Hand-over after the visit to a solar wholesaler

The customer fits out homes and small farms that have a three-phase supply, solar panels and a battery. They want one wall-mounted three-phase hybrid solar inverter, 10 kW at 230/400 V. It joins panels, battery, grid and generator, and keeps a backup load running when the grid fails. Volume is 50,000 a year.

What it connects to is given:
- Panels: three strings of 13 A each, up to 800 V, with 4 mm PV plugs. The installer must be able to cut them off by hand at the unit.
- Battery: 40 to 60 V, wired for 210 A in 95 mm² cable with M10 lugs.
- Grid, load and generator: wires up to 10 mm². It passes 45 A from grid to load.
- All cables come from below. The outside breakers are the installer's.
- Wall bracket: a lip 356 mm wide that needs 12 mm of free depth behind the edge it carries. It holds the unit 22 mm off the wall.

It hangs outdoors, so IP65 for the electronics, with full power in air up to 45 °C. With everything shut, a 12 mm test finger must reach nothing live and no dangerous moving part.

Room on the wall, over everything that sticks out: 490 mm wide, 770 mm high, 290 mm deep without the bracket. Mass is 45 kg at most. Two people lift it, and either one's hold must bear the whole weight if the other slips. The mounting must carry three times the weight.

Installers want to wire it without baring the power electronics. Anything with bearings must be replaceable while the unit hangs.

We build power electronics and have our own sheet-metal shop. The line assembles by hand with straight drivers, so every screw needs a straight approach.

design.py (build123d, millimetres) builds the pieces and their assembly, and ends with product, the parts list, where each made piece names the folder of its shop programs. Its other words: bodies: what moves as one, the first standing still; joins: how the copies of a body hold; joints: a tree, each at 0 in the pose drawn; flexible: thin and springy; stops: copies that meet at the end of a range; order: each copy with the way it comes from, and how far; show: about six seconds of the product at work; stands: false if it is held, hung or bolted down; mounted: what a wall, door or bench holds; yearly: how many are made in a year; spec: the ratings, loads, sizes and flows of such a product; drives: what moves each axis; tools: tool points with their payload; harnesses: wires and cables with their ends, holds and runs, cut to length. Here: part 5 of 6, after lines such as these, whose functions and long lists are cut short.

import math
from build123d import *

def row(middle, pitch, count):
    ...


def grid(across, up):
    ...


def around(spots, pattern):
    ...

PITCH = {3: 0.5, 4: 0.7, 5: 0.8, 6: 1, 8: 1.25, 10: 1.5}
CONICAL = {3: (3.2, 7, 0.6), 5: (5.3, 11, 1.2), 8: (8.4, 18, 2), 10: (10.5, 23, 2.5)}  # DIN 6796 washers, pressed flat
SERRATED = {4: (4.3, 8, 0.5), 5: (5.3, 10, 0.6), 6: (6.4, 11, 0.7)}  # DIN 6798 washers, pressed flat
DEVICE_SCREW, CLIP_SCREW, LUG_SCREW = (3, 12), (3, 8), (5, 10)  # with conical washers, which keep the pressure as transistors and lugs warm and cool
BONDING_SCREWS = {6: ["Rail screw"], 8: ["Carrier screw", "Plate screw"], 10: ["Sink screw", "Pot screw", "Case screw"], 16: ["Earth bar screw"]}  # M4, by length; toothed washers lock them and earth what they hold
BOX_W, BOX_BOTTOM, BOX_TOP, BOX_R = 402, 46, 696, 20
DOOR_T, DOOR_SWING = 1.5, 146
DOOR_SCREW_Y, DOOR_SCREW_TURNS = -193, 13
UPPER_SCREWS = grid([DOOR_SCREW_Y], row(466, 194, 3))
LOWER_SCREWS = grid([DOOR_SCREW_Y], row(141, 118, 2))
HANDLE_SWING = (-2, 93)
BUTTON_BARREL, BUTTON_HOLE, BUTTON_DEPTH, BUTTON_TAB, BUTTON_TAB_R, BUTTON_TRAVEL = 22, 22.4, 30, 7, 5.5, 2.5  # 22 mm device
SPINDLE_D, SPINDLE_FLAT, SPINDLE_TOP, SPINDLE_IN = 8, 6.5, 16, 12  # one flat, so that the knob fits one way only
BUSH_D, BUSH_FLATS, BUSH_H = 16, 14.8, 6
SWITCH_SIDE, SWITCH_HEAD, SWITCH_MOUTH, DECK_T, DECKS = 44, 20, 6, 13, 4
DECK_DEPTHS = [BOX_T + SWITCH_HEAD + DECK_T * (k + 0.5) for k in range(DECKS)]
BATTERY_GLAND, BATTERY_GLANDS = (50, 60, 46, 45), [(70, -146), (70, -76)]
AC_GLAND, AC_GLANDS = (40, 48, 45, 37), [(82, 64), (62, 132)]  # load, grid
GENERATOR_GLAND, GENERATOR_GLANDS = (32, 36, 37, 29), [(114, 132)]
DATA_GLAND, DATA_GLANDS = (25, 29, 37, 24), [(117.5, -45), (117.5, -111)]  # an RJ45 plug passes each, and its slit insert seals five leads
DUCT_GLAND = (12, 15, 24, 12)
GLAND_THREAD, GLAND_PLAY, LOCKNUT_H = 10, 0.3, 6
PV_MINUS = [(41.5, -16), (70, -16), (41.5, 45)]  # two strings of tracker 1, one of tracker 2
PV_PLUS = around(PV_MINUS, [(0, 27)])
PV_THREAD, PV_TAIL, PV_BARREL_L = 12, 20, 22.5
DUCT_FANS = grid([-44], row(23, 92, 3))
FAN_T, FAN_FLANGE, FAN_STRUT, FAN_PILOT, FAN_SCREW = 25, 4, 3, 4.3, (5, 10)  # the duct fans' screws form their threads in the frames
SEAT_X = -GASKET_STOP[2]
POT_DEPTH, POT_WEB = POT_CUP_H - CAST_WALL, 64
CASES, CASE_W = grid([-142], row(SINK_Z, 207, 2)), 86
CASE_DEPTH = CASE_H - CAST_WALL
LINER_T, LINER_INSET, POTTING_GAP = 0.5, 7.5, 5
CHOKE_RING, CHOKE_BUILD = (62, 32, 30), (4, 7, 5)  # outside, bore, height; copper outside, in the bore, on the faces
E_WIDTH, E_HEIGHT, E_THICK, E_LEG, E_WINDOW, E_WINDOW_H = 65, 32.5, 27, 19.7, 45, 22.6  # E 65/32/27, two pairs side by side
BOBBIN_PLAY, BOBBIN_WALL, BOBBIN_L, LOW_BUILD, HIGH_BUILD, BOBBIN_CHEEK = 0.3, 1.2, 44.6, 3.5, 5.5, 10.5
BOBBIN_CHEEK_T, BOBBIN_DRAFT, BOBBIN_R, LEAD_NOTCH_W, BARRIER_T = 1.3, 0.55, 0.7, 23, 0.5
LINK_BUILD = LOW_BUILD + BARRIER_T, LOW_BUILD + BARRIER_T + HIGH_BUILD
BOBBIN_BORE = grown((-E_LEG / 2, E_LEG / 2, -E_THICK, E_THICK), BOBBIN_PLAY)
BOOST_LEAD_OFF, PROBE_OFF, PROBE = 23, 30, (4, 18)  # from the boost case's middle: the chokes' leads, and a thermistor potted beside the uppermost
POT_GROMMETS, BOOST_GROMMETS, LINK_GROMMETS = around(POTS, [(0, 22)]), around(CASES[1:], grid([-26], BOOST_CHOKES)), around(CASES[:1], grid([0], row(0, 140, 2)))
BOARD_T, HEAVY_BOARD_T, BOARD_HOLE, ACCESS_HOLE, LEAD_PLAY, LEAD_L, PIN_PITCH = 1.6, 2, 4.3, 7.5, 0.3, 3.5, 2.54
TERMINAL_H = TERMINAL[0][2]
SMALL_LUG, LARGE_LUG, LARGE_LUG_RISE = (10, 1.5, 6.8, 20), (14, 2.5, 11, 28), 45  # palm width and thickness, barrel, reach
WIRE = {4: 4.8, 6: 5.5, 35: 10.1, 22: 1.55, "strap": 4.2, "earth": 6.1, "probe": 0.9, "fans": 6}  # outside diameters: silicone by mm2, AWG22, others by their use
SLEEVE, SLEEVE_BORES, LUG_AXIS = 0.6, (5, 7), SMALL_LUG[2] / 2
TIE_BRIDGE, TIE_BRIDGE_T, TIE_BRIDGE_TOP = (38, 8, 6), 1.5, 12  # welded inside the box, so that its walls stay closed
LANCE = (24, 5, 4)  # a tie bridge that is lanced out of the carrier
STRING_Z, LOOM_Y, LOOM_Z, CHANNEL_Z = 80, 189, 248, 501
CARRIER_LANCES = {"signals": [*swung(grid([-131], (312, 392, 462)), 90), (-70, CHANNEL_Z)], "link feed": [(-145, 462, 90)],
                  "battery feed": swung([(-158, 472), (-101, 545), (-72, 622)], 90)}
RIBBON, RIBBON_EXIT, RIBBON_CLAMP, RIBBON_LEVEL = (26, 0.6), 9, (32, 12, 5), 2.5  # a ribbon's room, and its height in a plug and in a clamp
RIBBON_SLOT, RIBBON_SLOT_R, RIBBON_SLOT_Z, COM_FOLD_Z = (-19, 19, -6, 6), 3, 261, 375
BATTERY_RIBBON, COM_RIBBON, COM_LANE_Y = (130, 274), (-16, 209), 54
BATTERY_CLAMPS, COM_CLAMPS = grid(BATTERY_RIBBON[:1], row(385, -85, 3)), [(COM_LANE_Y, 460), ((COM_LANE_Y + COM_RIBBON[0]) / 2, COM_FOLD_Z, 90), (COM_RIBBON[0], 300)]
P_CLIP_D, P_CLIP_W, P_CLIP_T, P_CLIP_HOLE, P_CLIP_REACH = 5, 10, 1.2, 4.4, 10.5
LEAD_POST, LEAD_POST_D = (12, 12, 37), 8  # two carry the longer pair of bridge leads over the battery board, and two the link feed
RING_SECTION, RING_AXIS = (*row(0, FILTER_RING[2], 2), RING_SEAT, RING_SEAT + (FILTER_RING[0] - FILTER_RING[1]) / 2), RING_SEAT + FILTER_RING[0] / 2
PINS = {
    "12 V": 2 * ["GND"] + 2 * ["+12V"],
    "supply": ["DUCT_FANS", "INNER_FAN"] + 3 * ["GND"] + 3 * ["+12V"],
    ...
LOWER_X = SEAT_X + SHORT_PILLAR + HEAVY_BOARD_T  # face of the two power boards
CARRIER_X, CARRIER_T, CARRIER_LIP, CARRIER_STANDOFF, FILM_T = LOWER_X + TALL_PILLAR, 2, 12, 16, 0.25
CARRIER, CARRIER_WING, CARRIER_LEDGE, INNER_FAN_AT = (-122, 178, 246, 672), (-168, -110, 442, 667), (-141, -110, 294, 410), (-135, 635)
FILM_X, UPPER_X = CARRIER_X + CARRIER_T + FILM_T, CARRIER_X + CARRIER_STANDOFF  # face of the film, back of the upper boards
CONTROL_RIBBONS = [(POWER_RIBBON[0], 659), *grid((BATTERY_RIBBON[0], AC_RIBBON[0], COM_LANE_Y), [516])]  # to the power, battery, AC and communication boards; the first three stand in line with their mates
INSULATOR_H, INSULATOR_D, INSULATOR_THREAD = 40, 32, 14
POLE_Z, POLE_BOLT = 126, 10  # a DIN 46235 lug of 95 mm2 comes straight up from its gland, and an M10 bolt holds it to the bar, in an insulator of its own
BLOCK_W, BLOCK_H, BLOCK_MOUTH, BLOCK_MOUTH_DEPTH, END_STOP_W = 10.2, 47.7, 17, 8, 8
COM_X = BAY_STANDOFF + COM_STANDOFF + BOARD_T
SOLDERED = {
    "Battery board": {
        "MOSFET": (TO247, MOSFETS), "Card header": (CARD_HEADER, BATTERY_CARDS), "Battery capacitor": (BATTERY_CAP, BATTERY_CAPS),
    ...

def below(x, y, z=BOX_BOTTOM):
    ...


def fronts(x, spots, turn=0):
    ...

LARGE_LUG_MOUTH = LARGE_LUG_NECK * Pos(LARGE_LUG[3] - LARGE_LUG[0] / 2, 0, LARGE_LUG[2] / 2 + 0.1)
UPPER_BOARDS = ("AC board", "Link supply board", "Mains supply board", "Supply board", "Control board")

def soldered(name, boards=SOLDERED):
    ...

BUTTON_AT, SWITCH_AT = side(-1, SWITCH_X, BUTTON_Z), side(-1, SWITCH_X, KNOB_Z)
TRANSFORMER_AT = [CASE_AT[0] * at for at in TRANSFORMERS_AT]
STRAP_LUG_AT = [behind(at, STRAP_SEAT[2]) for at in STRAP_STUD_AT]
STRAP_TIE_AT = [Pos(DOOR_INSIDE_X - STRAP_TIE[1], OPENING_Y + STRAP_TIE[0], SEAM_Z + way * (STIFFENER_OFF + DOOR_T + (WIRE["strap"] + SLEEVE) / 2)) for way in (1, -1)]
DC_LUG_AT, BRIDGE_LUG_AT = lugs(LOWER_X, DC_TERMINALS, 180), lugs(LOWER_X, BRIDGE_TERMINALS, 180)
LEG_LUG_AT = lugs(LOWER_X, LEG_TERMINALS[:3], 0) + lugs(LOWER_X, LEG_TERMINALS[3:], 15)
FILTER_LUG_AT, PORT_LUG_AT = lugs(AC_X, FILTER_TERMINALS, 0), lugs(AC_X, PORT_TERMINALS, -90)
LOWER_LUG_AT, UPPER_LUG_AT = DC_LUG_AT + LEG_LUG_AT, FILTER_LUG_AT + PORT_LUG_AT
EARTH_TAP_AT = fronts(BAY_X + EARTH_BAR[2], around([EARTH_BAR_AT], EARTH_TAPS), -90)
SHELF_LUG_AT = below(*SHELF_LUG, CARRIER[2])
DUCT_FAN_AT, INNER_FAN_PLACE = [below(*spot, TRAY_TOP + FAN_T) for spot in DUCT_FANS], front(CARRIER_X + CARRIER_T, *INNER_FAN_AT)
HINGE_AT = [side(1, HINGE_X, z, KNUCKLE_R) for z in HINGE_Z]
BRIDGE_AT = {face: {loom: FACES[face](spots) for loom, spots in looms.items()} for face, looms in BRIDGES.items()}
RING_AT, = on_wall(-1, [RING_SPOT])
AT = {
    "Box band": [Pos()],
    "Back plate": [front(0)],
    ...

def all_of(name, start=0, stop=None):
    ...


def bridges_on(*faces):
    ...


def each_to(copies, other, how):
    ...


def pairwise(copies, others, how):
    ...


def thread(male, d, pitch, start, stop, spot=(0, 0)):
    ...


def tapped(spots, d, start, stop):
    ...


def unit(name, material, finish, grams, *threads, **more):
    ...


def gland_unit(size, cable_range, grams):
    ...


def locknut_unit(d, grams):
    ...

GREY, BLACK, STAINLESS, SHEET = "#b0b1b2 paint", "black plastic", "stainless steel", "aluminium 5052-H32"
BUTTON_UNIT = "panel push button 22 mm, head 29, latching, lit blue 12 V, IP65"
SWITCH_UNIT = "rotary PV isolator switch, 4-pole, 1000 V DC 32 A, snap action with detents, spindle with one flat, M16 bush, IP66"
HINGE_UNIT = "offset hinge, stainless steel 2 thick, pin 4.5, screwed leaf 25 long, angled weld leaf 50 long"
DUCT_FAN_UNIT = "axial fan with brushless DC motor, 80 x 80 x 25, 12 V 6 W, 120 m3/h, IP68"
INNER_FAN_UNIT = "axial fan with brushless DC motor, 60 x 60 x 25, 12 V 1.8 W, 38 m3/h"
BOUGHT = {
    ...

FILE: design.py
    **{name: unit(f"pan-head screw M{d} x {length} with captive conical washer, DIN 6900-5", "steel", "zinc steel", grams, thread(True, d, PITCH[d], 0, CONICAL[d][2] - length))
       for name, (d, length), grams in (("Device screw", DEVICE_SCREW, 1.1), ("Clip screw", CLIP_SCREW, 0.9), ("Lug screw", LUG_SCREW, 3.8))},
    **{name: unit(f"button-head screw M4 x {length} with captive toothed lock washer", "steel", "zinc steel", 0.5 + length / 10, thread(True, 4, PITCH[4], 0, SERRATED[4][2] - length))
       for length, names in BONDING_SCREWS.items() for name in names},
    "Ring tie": unit("cable tie 3.6 x 140, nylon, 180 N", "PA66", "white plastic", 0.4, flexible=True),
    "Ring mount": unit("self-adhesive mount for cable ties, 18 x 18, long bridge, nylon", "PA6", "white plastic", 1),
    "Large grommet": unit("EPDM wiring grommet, open, groove 50 x 2, bore 42", "rubber EPDM", "black rubber", 6),
    "Small grommet": unit("EPDM wiring grommet, open, groove 20 x 2, bore 15", "rubber EPDM", "black rubber", 2),
    "Shelf grommet": unit("EPDM wiring grommet, open, groove 9.5 x 2, bore 7", "rubber EPDM", "black rubber", 0.6),
    "Edge strip": unit("self-adhesive EPDM edge protection strip for sheet of 2, J section, 80 long", "rubber EPDM", "black rubber", 0.9),
    "Rim plug": unit("EPDM blanking grommet, closed, groove 7 x 2, IP67", "rubber EPDM", "black rubber", 0.4),
    "Battery gland": gland_unit(BATTERY_GLAND, "16 to 32", 95),
    "AC gland": gland_unit(AC_GLAND, "16 to 25", 62),
    "Generator gland": gland_unit(GENERATOR_GLAND, "13 to 21", 32),
    "Data gland": gland_unit(DATA_GLAND, "5 x 4 to 5.5", 20),
    "Duct gland": gland_unit(DUCT_GLAND, "3 to 6.5", 4),
    "Battery gland nut": locknut_unit(BATTERY_GLAND[0], 8),
    "AC gland nut": locknut_unit(AC_GLAND[0], 5),
    "Generator gland nut": locknut_unit(GENERATOR_GLAND[0], 3),
    "Data gland nut": locknut_unit(DATA_GLAND[0], 2),
    "Duct gland nut": locknut_unit(DUCT_GLAND[0], 0.6),
    "Panel nut": locknut_unit(PV_THREAD, 1),
    **{name: unit(what, "PA6", BLACK, grams, thread(True, PV_THREAD, 1.5, 0, -GLAND_THREAD)) for name, what, grams in (
        ("PV plus connector", "PV panel connector, female, 4 mm contact, 1000 V 39 A, M12, IP68", 10),
        ("PV minus connector", "PV panel connector, male, 4 mm contact, 1000 V 39 A, M12, IP68", 12),
        ("Breather", "breather vent M12 x 1.5 with PTFE membrane and O-ring, IP68", 3))},
    "Button body": unit(BUTTON_UNIT, "stainless steel 304", "#b9d6de paint", 30, thread(True, BUTTON_BARREL, 1, 0, -16)),
    "Power button": unit(BUTTON_UNIT, "stainless steel 304", "#8fbccf plastic", 4),
    "Button nut": unit("panel nut M22 x 1", "brass", "chrome", 4, thread(False, BUTTON_BARREL, 1, 0, 3)),
    "DC switch": unit(SWITCH_UNIT, "PA6-GF30 V0", "dark grey plastic", 170, thread(True, BUSH_D, 1, 0, BUSH_H)),
    "DC switch spindle": unit(SWITCH_UNIT, "stainless steel 304", STAINLESS, 10, thread(False, 3, PITCH[3], SPINDLE_TOP, SPINDLE_TOP - 8)),
    "DC switch nut": unit("panel nut M16 x 1", "brass", "chrome", 5, thread(False, BUSH_D, 1, 0, 4)),
    "Hinge fixed leaf": unit(HINGE_UNIT, "stainless steel 304", STAINLESS, 14),
    "Hinge moving leaf": unit(HINGE_UNIT, "stainless steel 304", STAINLESS, 24.7),
    "Duct fan frame": unit(DUCT_FAN_UNIT, "PBT-GF30", BLACK, 43.5),
    "Duct fan rotor": unit(DUCT_FAN_UNIT, "PBT-GF30", "dark grey plastic", 30),
    "Inner fan frame": unit(INNER_FAN_UNIT, "PBT-GF30", BLACK, 37.7),
    "Inner fan rotor": unit(INNER_FAN_UNIT, "PBT-GF30", "dark grey plastic", 26),
    "Fan screw": unit("thread-forming fan screw 5 x 10, button head, stainless", "stainless steel 304", STAINLESS, 2.1, thread(True, FAN_SCREW[0], -1.6, 0, -FAN_SCREW[1])),
    "Plug clip": unit("self-adhesive spring clip for 16.6 x 12, nylon", "PA6", BLACK, 3),
    "Fan guard": unit("wire finger guard 80 x 80", "stainless steel 304", STAINLESS, 14),
    "LCD": unit("colour LCD module 5 inch, 121 x 76 x 5, 5 V 1 W", "glass", "#1b2f4a plastic", 70),
    "Keypad": unit("membrane keypad, 4 keys, self-adhesive, 136 x 24", "PET", "dark grey plastic", 4),
    "Status LED": unit("flat-top LED lamp 3 mm, 2 V 10 mA", "epoxy", "green plastic", 0.1),
    "MOSFET": unit("MOSFET 100 V 2 milliohm, TO-247, 9 W lost", "epoxy", BLACK, 6),
    "IGBT": unit("IGBT 1200 V 40 A with diode, TO-247, 16 W lost in the mean, 23 in the hottest", "epoxy", BLACK, 6),
    "SiC MOSFET": unit("SiC MOSFET 1200 V 21 milliohm, TO-247, 25 W lost in the mean, 55 in the hottest", "epoxy", BLACK, 6),  # whose junction runs at 130 C in air of 45
    "Boost diode": unit("SiC diode 1200 V 30 A, TO-247, 12 W lost", "epoxy", BLACK, 6),
    "Link capacitor": unit("snap-in electrolytic capacitor 820 uF 450 V, 35 x 50", "aluminium", "#3b2226 plastic", 68),
    "Battery capacitor": unit("high-ripple electrolytic capacitor 1200 uF 80 V, 5.2 A at 125 C, 18 x 35", "aluminium", "#3b2226 plastic", 13),
    "DC film capacitor": unit("film capacitor 8 uF 900 V, 32 x 17 x 28", "PBT", "#3f8fd0 plastic", 19),
    "Resonant capacitor": unit("polypropylene pulse capacitor 0.82 uF 630 V, 11 A at 35 kHz, 32 x 17 x 28", "PBT", "red plastic", 19),
    "Filter capacitor": unit("film capacitor X2 3.3 uF 310 V, 32 x 17 x 28", "PBT", "#e2bf2a plastic", 19),
    "Relay": unit("power relay 50 A 277 V, coil 12 V 1.2 W, 32 x 27 x 28", "PBT", BLACK, 36),
    "Test relay": unit("relay with two contacts 8 A 440 V, coil 12 V 0.4 W, 5 kV, 29 x 12.7 x 15.7", "PBT", BLACK, 12),
    "Charge relay": unit("relay with two contacts 8 A 250 V, gaps 1.5, coil 12 V 0.8 W, 29 x 13.5 x 26.5", "PBT", BLACK, 17),
    "Charge resistor": unit("PTC inrush limiter, disc 20 mm, 50 ohm, 600 J", "ceramic", BLACK, 8),
    "Balance choke": unit("toroidal storage choke for boards, upright, 1 mH 5 A, 46 x 22 x 47", "copper on a powder core", "copper", 105),
    "AC varistor": unit("varistor disc 20 mm with thermal fuse, 385 V AC", "ceramic", "#e2bf2a plastic", 10),
    "PV varistor": unit("varistor disc 20 mm with thermal fuse, 895 V DC", "ceramic", "#2a55b0 plastic", 14),
    "Earth capacitor": unit("film capacitor Y2 47 nF 300 V, 18 x 7 x 13", "PBT", "#3f8fd0 plastic", 2.3),
    "Feed fuse": unit("ceramic fuse 6.3 x 32 with axial leads, 1 A 1000 V DC", "ceramic", "white plastic", 3),
    "Residual current sensor": unit("fluxgate residual current transducer 600 mA, 5 V, four primary conductors 30 A, 26 x 44 x 28", "PBT", "#2a55b0 plastic", 45),
    "Sink thermistor": unit("NTC thermistor 10 k in a ring lug M3, with leads", "copper", "tin", 1.2),
    "Choke thermistor": unit("NTC thermistor 10 k in an insulated probe 4 x 18, 4 kV, with leads", "epoxy", BLACK, 0.6),
    "Card header": unit("right-angle pin header, 8 pins in 12 places, pitch 2.54", "PBT", BLACK, 0.7),
    "Flyback former": unit("ETD 29 former, horizontal, with solder pins, 35 x 35 x 25", "PBT-GF30 V0", BLACK, 9),
    "Flyback core": unit("ferrite core half ETD 29/16/10, N87, gapped 0.2", "ceramic ferrite MnZn", "#2c2c30 plastic", 14),
    "Data socket": unit("RJ45 socket 8P8C, top entry, 16 x 16.5 x 16.5", "PBT", BLACK, 3.6),
    "Serial socket": unit("D-sub socket, 9-pole, straight solder pins, with screw posts", "PBT and tinned steel", "tin", 8),
    "Signal terminal": unit("screw terminal block for boards, 10-pole, pitch 3.5", "PA6", "green plastic", 5),
    "Line current sensor": unit("Hall current transducer 50 A, 5 V, 22 x 14 x 17", "PBT", "#2a55b0 plastic", 9),
    "Battery current sensor": unit("Hall current transducer 300 A, 5 V, window 27 x 6", "PBT", "#2a55b0 plastic", 85),
    "Board terminal": unit("solder-in screw terminal M5, 10 x 10 x 10, tinned brass, 130 A", "brass", "tin", 7, thread(False, 5, PITCH[5], TERMINAL_H, 0)),
    **dict.fromkeys(("Wire lug", "Earth strap lug"), unit("cable lug 4 to 6 mm2, M5, tinned", "copper", "tin", 3.4)),
    **dict.fromkeys(("Port lug", "Earth lead lug"), unit("cable lug 10 mm2, M5, tinned", "copper", "tin", 3.4)),
    "Earth lug": unit("cable lug 10 mm2, M6, tinned", "copper", "tin", 3.4),
    "Bridge lug": unit("cable lug 35 mm2 for hot crimping, M5, narrow palm, angled 45 degrees, tinned", "copper", "tin", 10),
    **{name: unit(f"busbar insulator {INSULATOR_D} x {INSULATOR_H} high, M{d} at both ends", "BMC with brass inserts", "red plastic", grams,
                  *tapped([(0, 0)], d, 0, INSULATOR_THREAD), *tapped([(0, 0)], d, INSULATOR_H, INSULATOR_H - INSULATOR_THREAD))
       for name, d, grams in (("Insulator", 8, 55), ("Pole insulator", POLE_BOLT, 60))},
    "Battery fuse": unit("strip fuse 300 A 80 V DC, M8 at 50.8", "copper", "#d9d4c4 plastic", 30),
    "DIN rail": unit("DIN rail 35 x 7.5, slotted, 148 long", "galvanised steel DX51D", "zinc steel", 50),
    "Rail terminal": unit("feed-through screw terminal block for DIN rail, 10.2 wide, to 10 mm2, 1000 V 57 A", "PA6-GF30 V0", "light grey plastic", 14.3),
    "End stop": unit("screw end clamp for DIN rail, 8 wide", "PA6-GF30 V0", "dark grey plastic", 9),
}


# ---- Joins
def parts_on(board_name, but=()):
    """The copies that are soldered to a board."""
    copies = []
    for name in SOLDERED[board_name]:
        boards = [on for on in SOLDERED for _ in soldered(name, [on])]
        copies += [copy for copy, on in zip(all_of(name), boards) if on == board_name and name not in but]
    return copies


PRIMARIES = all_of("Link primary") + ["Battery primary-1"]
LUGS = ("Wire lug", "Port lug", "Bridge lug", "Earth strap lug", "Earth lead lug", "Earth lug")
TRANSISTORS = ("MOSFET", "IGBT", "SiC MOSFET", "Boost diode")
JOINS = [
    # A robot lays the laser seams round the box and the shroud, in a fixture that holds rim and back plate flat; stitch welds on crossbar tube, hook plate, runner and tie bridges; spot and stud welds on the wall strip and the doors
    ["Box band-1", "Back plate-1", "weld"], ["Box band-1", "Front rim-1", "weld"], ["Crossbar tube-1", "Front rim-1", "weld"], ["Tray runner-1", "Back plate-1", "weld"],
    *each_to(bridges_on("back", "duct"), "Back plate-1", "weld"), *each_to(bridges_on("left", "right", "top"), "Box band-1", "weld"),
    *each_to(["Shroud band-1", "Hook plate-1", "Wall strip-1"], "Shroud back-1", "weld"),
    *each_to(["Door stiffener-1"] + all_of("Hinge moving leaf", 0, 2) + all_of("Display stud"), "Upper door-1", "weld"),
    *each_to(["Door stiffener-2"] + all_of("Hinge moving leaf", 2), "Lower door-1", "weld"),
    *pairwise(all_of("Strap stud"), all_of("Door stiffener"), "weld"),
    # Nuts and standoffs are clinched: the sheet flows into a groove in their shanks
    *each_to(all_of("Rim nut"), "Front rim-1", "press"),
    *each_to(all_of("Hinge nut"), "Box band-1", "press"),
    *each_to(all_of("Bay standoff") + all_of("Power standoff"), "Back plate-1", "press"),
    *each_to(all_of("Shroud nut") + all_of("Tray nut", 2), "Shroud band-1", "press"), *each_to(all_of("Tray nut", 0, 2), "Fan tray-1", "press"),
    *each_to(all_of("Carrier standoff") + all_of("Inner fan nut") + ["Strap nut-1"], "Board carrier-1", "press"),
    *each_to(all_of("Plate nut") + all_of("Communication standoff"), "Terminal plate-1", "press"),
    *pairwise(all_of("Handle pin"), all_of("Handle post"), "press"),
    # Gaskets, tapes, film, pane, clamps and mounts stick by an adhesive backing
    *each_to(["Upper door gasket-1", "Bezel tape-1"] + all_of("Door washer", 0, 3), "Upper door-1", "glue"),
    *each_to(["Lower door gasket-1"] + all_of("Door washer", 3), "Lower door-1", "glue"),
    *each_to(["Display pane-1", "Keypad-1", "Bezel tape-1", "LCD tape-1"], "Display bezel-1", "glue"), ["LCD-1", "LCD tape-1", "glue"],
    ["Pad locator-1", "Heat sink-1", "glue"], ["Insulating film-1", "Board carrier-1", "glue"], *each_to(all_of("Ribbon clamp"), "Insulating film-1", "glue"), ["Ring mount-1", "Box band-1", "glue"],
    *each_to(all_of("Edge strip"), "Front rim-1", "glue"),
    *pairwise(all_of("Pot liner") + all_of("Case liner"), all_of("Choke pot") + all_of("Magnetics case"), "glue"),
    *pairwise(all_of("Pot potting") + ["Transformer potting-1", "Boost potting-1"], all_of("Choke pot") + all_of("Magnetics case"), "glue"),
    *pairwise(all_of("Inverter winding") + all_of("Boost winding") + ["Filter winding-1"], all_of("Choke core") + ["Filter core-1"], "glue"),
    *pairwise(all_of("Inverter winding"), all_of("Pot potting"), "glue"),
    *each_to(all_of("Boost winding"), "Boost potting-1", "glue"),
    *[[f"Transformer core-{k}", f"Transformer core-{k + 2}", "glue"] for k in (1, 2, 5, 6)],
    *each_to([f"Transformer core-{k}" for k in (1, 2, 5, 6)], "Case liner-1", "glue"),
    *each_to(all_of("Link winding"), "Transformer potting-1", "glue"),
    *pairwise(all_of("Battery winding") + all_of("Winding barrier") + all_of("Link winding"), 3 * all_of("Transformer bobbin"), "glue"),
    *pairwise(PRIMARIES + all_of("Flyback secondary"), 2 * all_of("Flyback former"), "solder"),  # their ends, on its pins
    *[join for k in (1, 2, 3) for join in each_to([f"Flyback core-{2 * k}", f"Flyback former-{k}"], f"Flyback core-{2 * k - 1}", "glue")],
    *[join for name in SOLDERED for join in each_to(parts_on(name), f"{name}-1", "solder")],
    *pairwise(all_of("Card header"), all_of("Gate driver board"), "solder"),
    *each_to(all_of("End stop"), "DIN rail-1", "clamp"),
    ["Plug clip-1", "Fan tray-1", "glue"],
]

# ---- Axes
X, Y, Z, BACK, LEFT, FLOOR = [1, 0, 0], [0, 1, 0], [0, 0, 1], [-1, 0, 0], [0, -1, 0], [0, 0, -1]
DOOR_OF_SCREW = ["upper door"] * len(UPPER_SCREWS) + ["lower door"] * len(LOWER_SCREWS)
UNSCREWED = {door_name: {f"door screw {k + 1}": 360 * DOOR_SCREW_TURNS for k, on in enumerate(DOOR_OF_SCREW) if on == door_name} for door_name in ("upper door", "lower door")}
FANS = {**{f"duct fan {k + 1}": [f"Duct fan frame-{k + 1}", f"Duct fan rotor-{k + 1}"] for k in range(len(DUCT_FANS))}, "inner fan": ["Inner fan frame-1", "Inner fan rotor-1"]}
DISPLAY = ["Display bezel-1", "Display pane-1", "Keypad-1", "Bezel tape-1", "LCD tape-1", "LCD-1", "Display board-1"] + parts_on("Display board") + all_of("Display screw")
BODIES = {
    "frame": ["Box band-1"],
    "upper door": ["Upper door-1", "Upper door gasket-1", "Door stiffener-1", "Strap stud-1", "Strap seat-1", "Earth strap lug-1", "Strap lock washer-1", "Stud nut-1"] + all_of("Hinge moving leaf", 0, 2) + all_of("Door washer", 0, 3) + all_of("Clip washer") + all_of("Harness clip", 0, 2) + DISPLAY + all_of("Display stud") + all_of("Display nut"),
    "lower door": ["Lower door-1", "Lower door gasket-1", "Door stiffener-2", "Strap stud-2", "Strap seat-2", "Earth strap lug-2", "Strap lock washer-2", "Stud nut-2"] + all_of("Hinge moving leaf", 2) + all_of("Door washer", 3),
    **{f"door screw {k + 1}": [copy] for k, copy in enumerate(all_of("Door screw"))},
    "left handle": ["Handle-1"],
    "right handle": ["Handle-2"],
    "dc switch": ["DC switch spindle-1", "DC knob-1", "Knob screw-1"],
    "power button": ["Power button-1"],
    **{name: parts[1:] for name, parts in FANS.items()},
}


def joint(name, kind, at, axis, **more):
    return {"name": name, "type": kind, "on": "frame", "moves": name, "at": list(at), "axis": axis, **more}


JOINTS = [
    *[joint(name, "hinge", at.position, Z, range=[0, DOOR_SWING], after=UNSCREWED[name], holds_by="hand") for name, at in (("upper door", HINGE_AT[0]), ("lower door", HINGE_AT[2]))],
    *[joint(f"door screw {k + 1}", "screw", at.position, X, pitch=PITCH[5], range=[0, 360 * DOOR_SCREW_TURNS], comes_out=True) for k, at in enumerate(AT["Door screw"])],
    *[joint(name, "hinge", at.position, axis, range=list(HANDLE_SWING), holds_by="hand") for name, at, axis in zip(("left handle", "right handle"), AT["Handle"], (Z, FLOOR))],
    joint("dc switch", "hinge", SWITCH_AT.position, Y, range=[0, 90], holds_by=["DC switch-1", "DC switch spindle-1"]),
    joint("power button", "slide", BUTTON_AT.position, Y, range=[0, BUTTON_TRAVEL], holds_by=["Button body-1", "Power button-1"]),
    *[joint(name, "hinge", at.position, axis) for name, at, axis in zip(FANS, DUCT_FAN_AT + [INNER_FAN_PLACE], (FLOOR, FLOOR, FLOOR, X))],
]


# ---- Order of assembly
def put(copies, way=X, travel=200):
    return {"put": [copies] if isinstance(copies, str) else copies, "from": way, "travel": travel}


def lead_in(copies, *moves):
    """Through the open front, after these moves from its place."""
    return {"put": [copies] if isinstance(copies, str) else copies, "path": [*moves, [200, 0, 0]]}


def group(name, first, *steps):
    return {"group": name, "steps": [{"put": [first]}, *steps]}


def in_place(copy, how):
    return {"put": [copy], "in_place": how}


def choke_steps(k, winding):
    return group(f"choke {k}", f"Choke core-{k}", in_place(winding, "wound"))


def transformer_steps(k):
    cores = all_of("Transformer core", 4 * k - 4, 4 * k)
    return group(f"transformer {k}", f"Transformer bobbin-{k}", *[in_place(f"{name}-{k}", "wound") for name in ("Battery winding", "Winding barrier", "Link winding")],
                 *[put(core, way, 70) for core, way in zip(cores, (BACK, BACK, X, X))])


def flyback_steps(k):
    return group(f"flyback {k}", f"Flyback former-{k}", in_place(PRIMARIES[k - 1], "wound"), in_place(f"Flyback secondary-{k}", "wound"),
                 *[put(f"Flyback core-{n}", list(Plane(AT["Flyback core"][n - 1]).z_dir), 30) for n in (2 * k - 1, 2 * k)])


def board_steps(name, *more):
    """All but the transistors; the driver cards come with their headers on."""
    parts = parts_on(name, ["Filter winding", "Flyback former", *TRANSISTORS])
    cards = [copy for copy in parts if copy.startswith("Card header")]
    return group(name, f"{name}-1", put([copy for copy in parts if copy not in cards], X, 70), *[put(f"@card {copy.split('-')[1]}", X, 70) for copy in cards], *more)


def handle_steps(k, hand):
    first, pair = 2 * k - 2, 2 * k
    return [group(f"handle {k}", f"Handle-{k}", put(all_of("Handle post", first, pair), [0, -hand, 0], 30), put(f"Handle pin-{pair - 1}", FLOOR, 30), put(f"Handle pin-{pair}", Z, 30),
                  put(all_of("Post seal", first, pair), [0, -hand, 0], 30)),
            put(f"@handle {k}", [0, hand, 0], 50),
            *[lead_in(copies, [0, -40 * hand, 0]) for copies in (f"Handle plate-{k}", all_of("Post washer", first, pair), all_of("Post nut", first, pair))]]


def door_steps(k, name, welded=(), more=()):
    hinges = [put([f"Hinge moving leaf-{n}", f"Hinge fixed leaf-{n}"], BACK, 50) for n in (2 * k - 1, 2 * k)]
    washers = [copy for copy in BODIES[name.lower()] if copy.startswith("Door washer")]
    return [group(f"stiffener {k}", f"Door stiffener-{k}", put(f"Strap stud-{k}", BACK, 30)),
            group(name, f"{name}-1", put(f"@stiffener {k}", BACK, 50), *hinges, *welded,
                  put(f"{name} gasket-1", BACK, 60), put(washers, BACK, 60), *more,
                  *[put(f"{part}-{k}", BACK, 60) for part in ("Strap seat", "Earth strap lug", "Strap lock washer", "Stud nut")]),
            put(f"@{name}", X, 100), put(all_of("Hinge screw", 4 * k - 4, 4 * k), Y, 40)]


ORDER = [
    # Nuts and standoffs are pressed into the loose sheets, and the tie bridges welded on; the box is welded and coated, then takes its fittings
    group("band", "Box band-1", lead_in(all_of("Hinge nut"), [0, -30, 0]), *[lead_in(bridges_on(face), move) for face, move in (("left", [0, 30, 0]), ("right", [0, -30, 0]), ("top", [0, 0, -30]))]),
    group("rim", "Front rim-1", put(all_of("Rim nut"), BACK, 30), put("Crossbar tube-1", BACK, 30)),
    {"put": ["Back plate-1"]}, put(all_of("Bay standoff") + all_of("Power standoff") + ["Tray runner-1"] + bridges_on("duct"), BACK, 30), put(bridges_on("back"), X, 30), put("@band"), put("@rim"),
    put(["Large grommet-1"] + all_of("Small grommet")),
    put(all_of("Battery gland") + all_of("AC gland") + all_of("Generator gland") + all_of("Data gland") + ["Breather-1", "Earth washer-1"], FLOOR, 70),
    put(all_of("PV plus connector") + all_of("PV minus connector"), FLOOR, 80),
    lead_in(all_of("Battery gland nut") + all_of("AC gland nut") + all_of("Generator gland nut") + all_of("Data gland nut") + all_of("Panel nut"), [0, 0, 30], [0, 14, 0]),
    put("Earth bolt-1", FLOOR, 70), *[lead_in(copy, [0, 0, 30]) for copy in ("Earth lock washer-1", "Earth nut-1", "Earth lug-1", "Earth lock washer-2", "Earth nut-2")],
    put("Duct gland-1", BACK, 40), lead_in("Duct gland nut-1", [20, 0, 0], [0, 20, 50]),
    *handle_steps(1, -1), *handle_steps(2, 1),

    # Magnetics are wound and potted, and go on the back with the sink
    *[choke_steps(k + 1, winding) for k, winding in enumerate(all_of("Inverter winding") + all_of("Boost winding"))],
    *[group(f"pot {k}", f"Choke pot-{k}", put(f"Pot liner-{k}", X, 70), put(f"@choke {k}", X, 70), in_place(f"Pot potting-{k}", "poured")) for k in (1, 2, 3)],
    transformer_steps(1), transformer_steps(2),
    group("transformer case", "Magnetics case-1", put("Case liner-1", X, 100), put("@transformer 1", X, 100), put("@transformer 2", X, 100), in_place("Transformer potting-1", "poured")),
    group("boost case", "Magnetics case-2", put("Case liner-2", X, 100), *[put(f"@choke {k}", X, 100) for k in (4, 5, 6)], put("Choke thermistor-1", X, 40), in_place("Boost potting-1", "poured")),
    put(["Sink gasket-1"] + all_of("Pot gasket") + all_of("Case gasket"), BACK, 60), put(all_of("Gasket stop"), BACK, 60),
    *[put(what, BACK, 110) for what in ("Heat sink-1", "@transformer case", "@boost case", "@pot 1", "@pot 2", "@pot 3")],
    put(all_of("Sink screw") + all_of("Pot screw") + all_of("Case screw")),

    # Shroud and fan tray
    group("shroud back", "Shroud back-1", put("Wall strip-1", BACK, 20), put("Hook plate-1", X, 20)),
    group("fan tray", "Fan tray-1", put(all_of("Tray nut", 0, 2), Z, 20), *[put(FANS[f"duct fan {k}"], Z, 40) for k in (1, 2, 3)], put(all_of("Fan guard"), FLOOR, 20), put(all_of("Fan screw"), FLOOR, 30),
          put("Plug clip-1", Z, 60)),
    group("shroud", "Shroud band-1", put(all_of("Shroud nut"), BACK, 100), {"put": all_of("Tray nut", 2), "path": [[0, -10, 0], [-100, 0, 0]]}, put("@shroud back", BACK, 20)),
    put("@shroud", BACK, 110),
    put(all_of("Shroud washer", 0, 4)), put(all_of("Shroud screw", 0, 4)),
    *[lead_in(f"{name}-{k}", [20, 0, 0], [0, inward, 50]) for name in ("Shroud washer", "Shroud screw") for k, inward in ((5, 30), (6, -30))], put(all_of("Rim plug"), X, 20),
    put("@fan tray", Y, BOX_W + 10), put(all_of("Tray screw", 2), Y, 30), put(all_of("Tray screw", 0, 2), FLOOR, 30),

    # Power stage
    *[group(f"card {k + 1}", card, put(header, list(Plane(at).z_dir), 20)) for k, (card, header, at) in enumerate(zip(all_of("Gate driver board"), all_of("Card header"), AT["Gate driver board"]))],
    # Pads, transistors and clips go on in open view, in a jig that sets the leads; the boards are lowered over these, and soldered from the front
    board_steps("Battery board", put(all_of("Lead post"), X, 70), put(all_of("Lead post screw"), BACK, 20)), board_steps("Power board"), put(all_of("Short pillar") + ["Sink thermistor-1"]), put(["Thermistor screw-1", "Pad locator-1"]),
    put(all_of("Insulating pad") + all_of("Long pad")), put([copy for name in TRANSISTORS for copy in all_of(name)]),
    put(all_of("Transistor clip")), put(all_of("Device screw") + all_of("Clip screw")),
    put("@Battery board"), put("@Power board"), put(all_of("Lower board screw") + all_of("Tall pillar")),
    lead_in("Ring mount-1", [0, 40, 0]), lead_in("Filter core-2", [0, 30, 0]), in_place("Ring tie-1", "tied"),
    put(all_of("Wire lug", 0, len(LOWER_LUG_AT))), put(all_of("Lug screw", len(BRIDGE_LUG_AT), -len(UPPER_LUG_AT))),

    # Wiring bay
    board_steps("Communication board"),
    group("terminal plate", "Terminal plate-1", put(all_of("Plate nut") + all_of("Communication standoff"), BACK, 40),
          put(["DIN rail-1", "Earth bar-1"], X, 40), put(all_of("Rail screw") + all_of("Earth bar screw"), X, 40),
          *[put(copy, Y, 170) for copy in ["End stop-1", *all_of("Rail terminal"), "End stop-2"]],
          put(all_of("Insulator") + all_of("Pole insulator"), X, 70), put(all_of("Insulator washer", 0, 3) + all_of("Pole washer", 2), BACK, 20),
          put(all_of("Insulator bolt", 0, 3) + all_of("Pole foot bolt"), BACK, 30)),
    lead_in("@terminal plate", [5, 0, 0], [0, 0, -14]), put(all_of("Plate screw")),
    put("@Communication board"), put(all_of("Communication screw") + all_of("Earth strap lug", 2) + all_of("Earth lead lug", 1)), put(all_of("Strap lock washer", 3)), put(all_of("Earth screw", 1)),
    put("Fuse bar-1"), lead_in("Plus bar-1", [55, 0, 0], [0, 0, 70]),
    group("minus bar", "Minus bar-1", put("Battery current sensor-1", FLOOR, 130)),
    lead_in("@minus bar", [58, 0, 0], [0, 30, 0], [0, 0, 160]),
    put(["Battery fuse-1"] + all_of("Sensor screw")),
    put(all_of("Insulator washer", 3) + all_of("Pole washer", 0, 2) + all_of("Bar washer")),
    put(["Insulator bolt-4"] + all_of("Fuse bolt") + all_of("Pole bolt") + all_of("Bar screw")),
    put(all_of("Bridge lug")), put(all_of("Lug screw", 0, len(BRIDGE_LUG_AT))),  # their leads are bent over the minus bar
    put(all_of("Guard pillar", 0, 2)), lead_in("Guard pillar-3", [10, 0, 0], [0, 0, -4]),

    # Carrier, upper boards and switches
    group("carrier", "Board carrier-1", put(all_of("Carrier standoff") + all_of("Inner fan nut"), BACK, 40), put("Strap nut-1", Z, 30), put("Insulating film-1", X, 100),
          put(FANS["inner fan"], X, 40), put(all_of("Inner fan screw") + all_of("Ribbon grommet") + all_of("Ribbon clamp"), X, 40),
          put(all_of("Shelf grommet"), FLOOR, 20), *[put(copy, FLOOR, 20) for copy in ("Earth lead lug-1", "Strap lock washer-3", "Earth screw-1")]),
    lead_in("@carrier", [1, 0, 0], [0, 0, 17], [45, 0, 0], [0, 0, -6]), put(all_of("Carrier screw")),
    lead_in(["DC switch-1", "DC switch spindle-1"], [0, 20, 0], [10, 0, 62], [0, 30, 0]),
    put("DC switch nut-1", LEFT, 40), put("DC knob-1", LEFT, 40), put("Knob screw-1", LEFT, 40),
    put(["Button body-1", "Power button-1"], LEFT, 80), lead_in("Button nut-1", [0, 45, 0]),
    group("filter choke", "Filter core-1", in_place("Filter winding-1", "wound")),
    *map(flyback_steps, (1, 2, 3)),
    *[board_steps(name, put(wound, X, 50)) for name, wound in zip(UPPER_BOARDS, ("@filter choke", "@flyback 1", "@flyback 2", "@flyback 3"))], board_steps("Control board"),
    *[put(f"@{name}") for name in UPPER_BOARDS], put("Harness clip-3"), put(all_of("Upper board screw") + ["Feed clip screw-1"]),
    put(all_of("Wire lug", len(LOWER_LUG_AT)) + all_of("Port lug")), put(all_of("Lug screw", -len(UPPER_LUG_AT))),
    lead_in("Finger guard-1", [5, 0, 0], [0, 0, -14]), put(all_of("Guard screw")),

    # Doors
    lead_in(all_of("Edge strip"), [0, -12, 0]),
    group("display board", "Display board-1", put(all_of("Status LED"), X, 20)),
    group("display", "Display bezel-1", put(["Display pane-1", "Keypad-1", "Bezel tape-1"], X, 20), put("LCD tape-1", BACK, 30), put("LCD-1", BACK, 30),
          put("@display board", BACK, 30), put(all_of("Display screw"), BACK, 30)),
    *door_steps(1, "Upper door", [put(all_of("Display stud"), BACK, 50)], [put("@display", BACK, 60), put(all_of("Clip washer"), BACK, 60), put(all_of("Harness clip", 0, 2), BACK, 60), put(all_of("Display nut"), BACK, 60)]),
    *door_steps(2, "Lower door"),
    put(all_of("Door screw"), X, 30),
]


# ---- Wiring
# Supplies
#   PV, 200 to 800 V, 26 + 13 A: connectors, DC switch, ferrite ring, power board; both boost chokes and the buck-boost choke hang on its left edge
#   Battery, 40 to 60 V, 210 A: pole bolts, fuse, bars, battery board; its two bridges feed the transformers, whose 200 V windings lie in series with the power board's resonant capacitors
#   AC, 3 x 230 V, 14.5 A (45 A passed through): power board, choke pots, AC board, rail terminals for load, generator and grid; the neutral comes from the link's middle, which the balancer holds
#   12 V, 4 A from the supply board, fed through fuses by link, battery, or grid and generator: fans, control board and display by wires; relays, gate drivers and sensors by the ribbons
# Inputs of the control board: power button, battery current sensor and the thermistors of sink and boost chokes
# Earth: earth bar to the bolt in the floor, to the carrier and to a bare stud in each door; sink, pots, cases and terminal plate by their toothed washers;
#   shroud, handles, button and the floor's bolt by bare patches in the coat; the boards' ground, their varistors and the insulation test by standoffs, whose ends stay bare
# The cables through the floor's glands, and the breakers for grid, load, generator and battery, are the installer's
# Silicone wire is rated 1000 V and 180 C; ties are of heat-stabilised nylon, and sleeves of glass silk and silicone for 4 kV
LINES, LINE_COLOURS = ("L1", "L2", "L3", "N"), ("brown", "black", "grey", "blue")
POLES, POLE_COLOURS = ("PV1+", "PV1-", "PV2+", "PV2-"), 2 * ("red", "black")  # by the decks of the DC switch
STRING_AMPS, LINE_AMPS, PORT_AMPS, LINK_AMPS, BRIDGE_AMPS, RAIL_AMPS, DUCT_FAN_AMPS = 13, 14.5, 45, 29, 117, 4, 0.5
BARS_DONE, LOWER_DONE, UPPER_DONE = (all_of("Lug screw")[k] for k in (0, len(BRIDGE_LUG_AT), -1))  # the steps after which wires are laid and plugged
BAY_DONE, CARRIER_DONE, SWITCHES_DONE = "Earth screw-2", "Carrier screw-1", "Button nut-1"
CASE_Y, TRANSFORMER_Z = CASES[0]
BRIDGE_LEAD_OFF = 3  # they leave the potting this far off its middle, and so stay clear of the minus bar's edge
COIL_R = CHOKE_RING[0] / 2 + CHOKE_BUILD[0]
POT_COIL_X = SEAT_X - POT_DEPTH + LINER_T + CHOKE_RING[2] + 2 * CHOKE_BUILD[2]

BOOST_COIL_X = SEAT_X - CASE_DEPTH + LINER_T + COIL_R + math.sqrt(COIL_R ** 2 - BOOST_LEAD_OFF ** 2)
TRANSFORMER_COIL_X = SEAT_X - CASE_DEPTH + LINER_T + E_HEIGHT + BOBBIN_L / 2 - BOBBIN_CHEEK_T


def point(place, *offset):
    return [round(v, 2) for v in (place * Pos(*offset)).position]


def toward(place, way):
    return [round(v, 3) for v in (place * Pos(*way)).position - place.position]


def copy_at(names, place):
    return next(copy for name in names for copy, at in zip(all_of(name), AT[name]) if (at.position - place.position).length < 0.1)


def across(*wires):
    """The diameter of a bundle."""
    sizes = [WIRE[wire] for wire in wires]
    return sum(sizes) if len(sizes) < 3 else 1.25 * math.hypot(*sizes)


def header(board_name, ref, **more):
    return {"board": f"{board_name}-1", "ref": ref, **more}


def lead(on, at, out=X, **more):
    return {"on": on, "by": "lead", "at": [round(v, 2) for v in at], "out": out, **more}


def lug(place, on=None, stud=5, **more):
    """Crimped; on the board terminal under it, unless another copy is named."""
    return {"on": on or copy_at(["Board terminal"], place * Pos(0, 0, -TERMINAL_H)), "drawn": copy_at(LUGS, place), "by": f"ring M{stud}",
            "at": point(place, SMALL_LUG[3], 0, LUG_AXIS), "out": toward(place, X), "row": toward(place, Z), **more}


def ferrule(on, place, offset, way, **more):
    return {"on": on, "by": "ferrule", "at": point(place, *offset), "out": toward(place, way), **more}


def switch_ends(way):
    return {pole: ferrule("DC switch-1", SWITCH_AT, (0, way * (SWITCH_SIDE / 2 - SWITCH_MOUTH), -depth), (0, way, 0), after=SWITCHES_DONE) for pole, depth in zip(POLES, DECK_DEPTHS)}


def ties(loom, *bundles):
    """t1, t2 and so on: a tie through each bridge of a loom, round a bundle of this diameter."""
    bridges = [(copy_at(["Tie bridge"], place), place, TIE_BRIDGE[2]) for face in BRIDGE_AT.values() for place in face.get(loom, ())]
    bridges += [("Board carrier-1", place, LANCE[2]) for place in fronts(CARRIER_X + CARRIER_T, CARRIER_LANCES.get(loom, ()))]
    return {f"t{k + 1}": {"tie": copy, "at": point(place, 0, 0, height + d / 2), "along": toward(place, X)} for k, ((copy, place, height), d) in enumerate(zip(bridges, bundles, strict=True))}


def posts(numbers, d):
    return {f"post {k}": {"tie": f"Lead post-{k}", "at": point(AT["Lead post"][k - 1], 0, 0, LEAD_POST[2] + d / 2), "along": Y} for k in numbers}


def clip(number):
    place = AT["Harness clip"][number - 1]
    return {"by": f"Harness clip-{number}", "at": point(place, -P_CLIP_REACH, 0, P_CLIP_T + P_CLIP_D / 2), "along": toward(place, Y)}


def covered(cover, *via):
    return {"via": list(via), "cover": cover}


def single_wire(name, after, net, size, amps, first, last, *via, holds=()):
    return {"name": name, "after": after, "ends": {"a": first, "b": last}, "holds": dict(holds), "runs": [["a", *via, "b"]], "wires": [[net, "a.1", "b.1", size, amps]]}


def pin_to_pin(nets, first, last, size, colours, amps):
    return [[net, f"{first}.{k + 1}", f"{last}.{k + 1}", f"{size} {colour}", current] for k, (net, colour, current) in enumerate(zip(nets, colours.split(), amps, strict=True))]


def string_harness():
    """Each contact is crimped on its wire and clicks into its connector from inside. Tracker 1's two strings end in twin ferrules."""
    strings = {f"{sign} {k + 1}": (f"PV {sign} connector-{k + 1}", spot, 2 * (k // 2) + pole)
               for pole, (sign, spots) in enumerate((("plus", PV_PLUS), ("minus", PV_MINUS))) for k, spot in enumerate(spots)}
    ends = {name: {"on": "Box band-1", "drawn": copy, "by": "MC4", "at": point(below(*spot), 0, 0, -PV_TAIL), "out": Z, "fitted_in_place": True, "keyed": "numbered, and by length"}
            for name, (copy, spot, _) in strings.items()}
    return {"name": "PV strings", "after": BAY_DONE, "ends": {**ends, **switch_ends(-1)}, "holds": ties("strings", across(4, 4), *5 * [across(*6 * [4])]),
            "runs": [*[[name, length, tie] for name, length, tie in zip(strings, (90, 110, 80, 64, 90, 62), 2 * ("t2", "t2", "t1"))],
                     ["t1", 70, "t2", 84, "t3", 84, "t4", 78, "t5", 52, "t6"], *[["t6", length, pole] for pole, length in zip(POLES, (72, 78, 85, 95))]],
            "wires": [[POLES[deck], f"{name}.1", f"{POLES[deck]}.1", f"4 mm2 silicone {POLE_COLOURS[deck]}", STRING_AMPS] for name, (_, _, deck) in strings.items()]}


def tracker_harness():
    """From the DC switch through the ferrite ring to the power board."""
    nets, terminals = ("PV1", "DC-", "PV2", "DC-"), (11, 8, 5, 4)
    return {"name": "PV trackers", "after": LOWER_DONE, "ends": {**switch_ends(1), **{f"lug {pole}": lug(DC_LUG_AT[k]) for pole, k in zip(POLES, terminals)}},
            "holds": ties("trackers", *3 * [across(*4 * [6])], across(6, 6)),
            "runs": [*[[pole, length, "t1"] for pole, length in zip(POLES, (65, 72, 80, 90))], ["t1", 136, point(RING_AT, 0, 0, RING_AXIS), "t2", 51, "t3", 61, "t4"],
                     *[[tie, length, f"lug {pole}"] for pole, tie, length in zip(POLES, ("t4", "t4", "t3", "t3"), (118, 70, 82, 74))]],
            "wires": [[net, f"{pole}.1", f"lug {pole}.1", f"6 mm2 silicone {colour}", strings * STRING_AMPS] for net, pole, colour, strings in zip(nets, POLES, POLE_COLOURS, (2, 2, 1, 1))]}


def boost_leads():
    """The leads of all magnetics are joined to their windings before potting, which anchors them."""
    leads = (("SW_BUCK", 2, 65), ("COIL_BUCK", 3, 60), ("COIL_PV2", 6, 60), ("SW_PV2", 7, 60), ("SW_PV1", 9, 60), ("COIL_PV1", 10, 60))
    starts = around(grid([CASE_Y - BOOST_LEAD_OFF], [z for _, z in BOOST_GROMMETS]), grid([0], row(0, 6, 2)))
    return [single_wire(f"Choke lead {net}", LOWER_DONE, net, "6 mm2 silicone white", (LINK_AMPS, STRING_AMPS, 2 * STRING_AMPS)[k // 2],
                        lead(f"Boost winding-{k // 2 + 1}", (BOOST_COIL_X, *starts[k])), lug(DC_LUG_AT[terminal]), length) for k, (net, terminal, length) in enumerate(leads)]


def bridge_leads(k, runs, holds=()):
    """Litz, 1120 strands of 0.2, brazed to a battery winding's foils under the potting, and hot-crimped in its lugs; the two leads of a bridge are tied together, so that their loop is small."""
    ends = {leg: lug(place, at=point(place * LARGE_LUG_MOUTH, 0, 0, 0), out=toward(place * LARGE_LUG_MOUTH, X), mm2=35) for leg, place in zip("AB", BRIDGE_LUG_AT[2 * k - 2:])}
    return {"name": f"Bridge {k}", "after": BARS_DONE, "holds": dict(holds), "runs": runs,
            "ends": {"coil": lead("Transformer potting-1", (SEAT_X - POTTING_GAP, CASE_Y - BRIDGE_LEAD_OFF, row(TRANSFORMER_Z, 20, 2)[k - 1]), row=LEFT, pitch=11), **ends},
            "wires": [[f"{leg}{k}", f"coil.{pin}", f"{leg}.1", "35 mm2 silicone white", BRIDGE_AMPS] for pin, leg in enumerate(ends, 1)]}


def link_leads():
    """From the far end of each transformer, through a grommet of its own; their near ends are joined in the potting."""
    size, reach = "6 mm2 silicone white", BOBBIN_BORE[3] + BOBBIN_WALL + LINK_BUILD[1]
    far = [lead(copy, (TRANSFORMER_COIL_X, y, z + up)) for copy, (y, z), up in zip(all_of("Link winding"), LINK_GROMMETS, row(0, 8, 2))]
    near = [lead(copy, point(at, 0, way * reach, 0), [0, 0, way]) for copy, at, way in zip(all_of("Link winding"), TRANSFORMER_AT, (1, -1))]
    return [single_wire("Link lead 1", LOWER_DONE, "WINDING", size, LINK_AMPS, far[0], lug(DC_LUG_AT[0]), 140, [20, -152, 298], "t1", 100, holds=ties("link", WIRE[6])),
            single_wire("Link lead 2", LOWER_DONE, "HA", size, LINK_AMPS, far[1], lug(DC_LUG_AT[1]), 145, [25, -143, 434], [46, -158, 442], [40, -174, 465]),
            single_wire("Series link", "@transformer 2", "SERIES", size, LINK_AMPS, near[0], {**near[1], "by": "solder"}, 7)]


def pot_harness():
    """Each choke's two leads are soldered on before potting. They run together behind the terminal plate and along the back plate; one goes to its leg, the other to the AC board."""
    ends, wires = {}, []
    for k, (line, colour, (y, z), leg, inlet) in enumerate(zip(LINES, LINE_COLOURS, POT_GROMMETS, LEG_LUG_AT, FILTER_LUG_AT), 1):
        ends |= {f"pot {line}": lead(f"Inverter winding-{k}", (POT_COIL_X, y, z - 2), by="solder", after=f"@choke {k}", row=Y, pitch=5),
                 f"leg {line}": lug(leg), f"filter {line}": lug(inlet, after=UPPER_DONE)}
        wires += [[net, f"pot {line}.{pin}", f"{end} {line}.1", f"4 mm2 silicone {colour}", LINE_AMPS] for pin, net, end in ((1, line, "leg"), (2, f"IN_{line}", "filter"))]
    return {"name": "Inverter chokes", "after": LOWER_DONE, "ends": ends, "wires": wires, "holds": ties("pots", *[across(*count * [4]) for count in (2, 4, 6, 6, 3, 2, 3, 3)]),
            "runs": [["pot L1", 122, [10, -104, 180], [10, -96, 215], "t1", 95, "t2", 100, "t3", 70, "t4", 140, "t5", 92, "t6", 125, "leg L3"],
                     ["pot L2", 118, [10, 0, 180], [10, 4, 220], "t2"], ["pot L3", 115, [10, 106, 180], [10, 108, 220], "t3"], ["t5", 82, "leg L1"], ["t6", 60, "leg L2"],
                     ["t4", 69, "t7", 67, "t8"], *[["t8", length, f"filter {line}"] for line, length in zip(LINES, (49, 67, 86))]]}


def port_wires():
    """From the AC board through the shelf's grommets, ferrule first, to the rail terminals."""
    lengths = (120, 115, 110, 110, 105, 105, 105, 100, 100, 100, 100, 100)
    ports = [(port, line, colour) for port in ("LOAD", "GEN", "GRID") for line, colour in zip(LINES, LINE_COLOURS)]
    return [single_wire(f"Port wire {port} {line}", UPPER_DONE, f"{port}_{line}", f"10 mm2 silicone {colour}", PORT_AMPS, lug(place), ferrule(copy, block, (0, BLOCK_H / 2 - BLOCK_MOUTH_DEPTH, BLOCK_MOUTH), Y), length)
            for (port, line, colour), place, copy, block, length in zip(ports, PORT_LUG_AT, all_of("Rail terminal"), AT["Rail terminal"], lengths)]


def earth_harness():
    """Each lead has a tap of its own on the bar. The doors' straps are fine-stranded, and cross the hinges in braided loops."""
    ends, holds = {"carrier": lug(SHELF_LUG_AT, "Board carrier-1")}, ties("earth", *2 * [across("strap", "strap", "earth")], across("strap", "earth"), WIRE["strap"])
    for name, stiffener, stud, place, tie in zip(("upper", "lower"), all_of("Door stiffener"), all_of("Strap stud"), STRAP_LUG_AT, STRAP_TIE_AT):
        ends[f"{name} door"] = lug(place, stud)
        holds[f"{name} tie"] = {"tie": stiffener, "at": point(tie), "along": Y}
    leads = {"upper door": "4 mm2 flex", "lower door": "4 mm2 flex", "carrier": "10 mm2"}
    ends |= {f"{name} tap": lug(place, "Earth bar-1") for name, place in zip(leads, EARTH_TAP_AT[3:])}
    return {"name": "Earth", "after": "Hinge screw-8", "ends": ends, "holds": holds, "wires": [["PE", f"{name} tap.1", f"{name}.1", f"{size} green-yellow"] for name, size in leads.items()],
            "runs": [*[[f"{name} tap", length, "t1"] for name, length in zip(leads, (108, 93, 82))], ["t1", 78, "t2", 75, "t3", 96, "t4"], ["t3", 79, "carrier"],
                     covered("braid", "t4", 195, [105, 165, 335], "upper tie"), covered("braid", "t2", 190, [112, 160, 180], [128, 175, 205], "lower tie"),
                     ["upper tie", 42, "upper door"], ["lower tie", 42, "lower door"]]}


def ribbon(board_name, ref, exits, amps, via, clamps=(), after=UPPER_DONE):
    """Straight through, pin 1 to pin 1. Its plug on the control board goes in last."""
    holds = {f"c{k + 1}": {"by": copy_at(["Ribbon clamp"], place), "at": point(place, 0, 0, RIBBON_LEVEL), "along": toward(place, Y), "row": toward(place, X)}
             for k, place in enumerate(fronts(FILM_X, clamps))}
    return {"name": f"{board_name} ribbon", "after": after, "holds": holds, "runs": [{"via": ["control", *via, "board"], "dressed": True}],
            "ends": {"control": header("Control board", ref, exit=exits[0], after=UPPER_DONE, keyed="each ribbon reaches its own header only"), "board": header(board_name, "J1", exit=exits[1])},
            "cables": [{"kind": "ribbon 40-way 0.635 pitch", "from": "control", "to": "board", "amps": amps}]}


def ribbons():
    """One goes over the carrier's top; two lie on its face, which screens them from the power stage, and pass it through slots. Amps are those of one wire."""
    (power, _), (battery, _), (ac, _), (com, _) = CONTROL_RIBBONS
    upper, lower, flat, top = UPPER_X + BOARD_T + RIBBON_EXIT, LOWER_X + RIBBON_EXIT, FILM_X + RIBBON_LEVEL, CARRIER[3] + 10
    return [ribbon("Power board", "J1", (Z, Z), 0.5, [112, [upper, power, top], [lower, power, top]], after=LOWER_DONE),
            ribbon("Battery board", "J2", (FLOOR, FLOOR), 0.1,
                   [64, [upper, battery, CHANNEL_Z], [flat, battery, CHANNEL_Z], "c1", 85, "c2", 85, "c3", 102, [flat, battery, RIBBON_SLOT_Z], [lower, battery, RIBBON_SLOT_Z]], BATTERY_CLAMPS, CARRIER_DONE),
            ribbon("AC board", "J3", (FLOOR, Z), 0.45, [35, *[[upper + 12, ac, z] for z in row(CHANNEL_Z, -6, 2)]]),
            ribbon("Communication board", "J4", (FLOOR, Z), 0.1,
                   [74, [upper, com, CHANNEL_Z], [flat, com, CHANNEL_Z], "c1", 120, [flat, com, COM_FOLD_Z], "c2", 110, [flat, COM_RIBBON[0], COM_FOLD_Z], "c3", 116,
                    [flat, COM_RIBBON[0], RIBBON_SLOT_Z], [COM_X + RIBBON_EXIT, COM_RIBBON[0], RIBBON_SLOT_Z]], COM_CLAMPS, CARRIER_DONE)]


def feed(name, after, first, last, nets, colours, amps, holds, *via):
    """Two wires in a sleeve, from a fuse to a flyback supply."""
    keyed = "by colour, and tied so that it reaches its own header only"
    return {"name": f"{name} feed", "after": after, "ends": {"source": header(*first, keyed=keyed), "supply": header(last, "J1", after=UPPER_DONE, keyed=keyed)}, "holds": holds,
            "runs": [covered("sleeve", "source", *via, "supply")],
            "wires": [[net, f"source.{pin}", f"supply.{pin}", f"0.75 mm2 silicone {colour}", amps] for net, pin, colour in zip(nets, (1, 3), colours.split())]}


def feeds():
    d = SLEEVE_BORES[0] + 2 * SLEEVE
    link, battery = ({name: {**tie, "after": CARRIER_DONE} for name, tie in ties(loom, *len(CARRIER_LANCES[loom]) * [d]).items()} for loom in ("link feed", "battery feed"))
    return [feed("Link", LOWER_DONE, ("Power board", "J29"), "Link supply board", ("DC->LINK-", "FEED>LINK+"), "black orange", 0.4, link | posts((3, 4), d),
                 68, "post 3", 79, "post 4", 137, [54, -110, 428], [70, -138, 430], [92, -145, 440], "t1", 128, [118, -134, 492]),
            feed("Battery", LOWER_DONE, ("Battery board", "J16"), "Supply board", ("BAT->BATTERY-", "FEED>PLUS@BATTERY-"), "black red", 1.5, battery,
                 148, [38, -116, 414], [62, -156, 418], [90, -158, 442], "t1", 98, "t2", 85, "t3", 120, [88, -74, 676], [115, -82, 662]),
            feed("Mains", UPPER_DONE, ("AC board", "J18"), "Mains supply board", ("N>LINK-", "MAINS+>LINK+"), "blue brown", 0.4, {"clip": clip(3)},
                 140, [126, -62, 405], [122, -92, 450], "clip", 60, [114, -112, 506])]


def jumper(name, first, last, pins_name, colours, amps, *via):
    return {"name": name, "after": UPPER_DONE, "ends": {"a": header(*first), "b": header(*last)}, "runs": [covered("twisted", "a", *via, "b")],
            "wires": pin_to_pin(PINS[pins_name], "a", "b", "AWG22", colours, amps)}
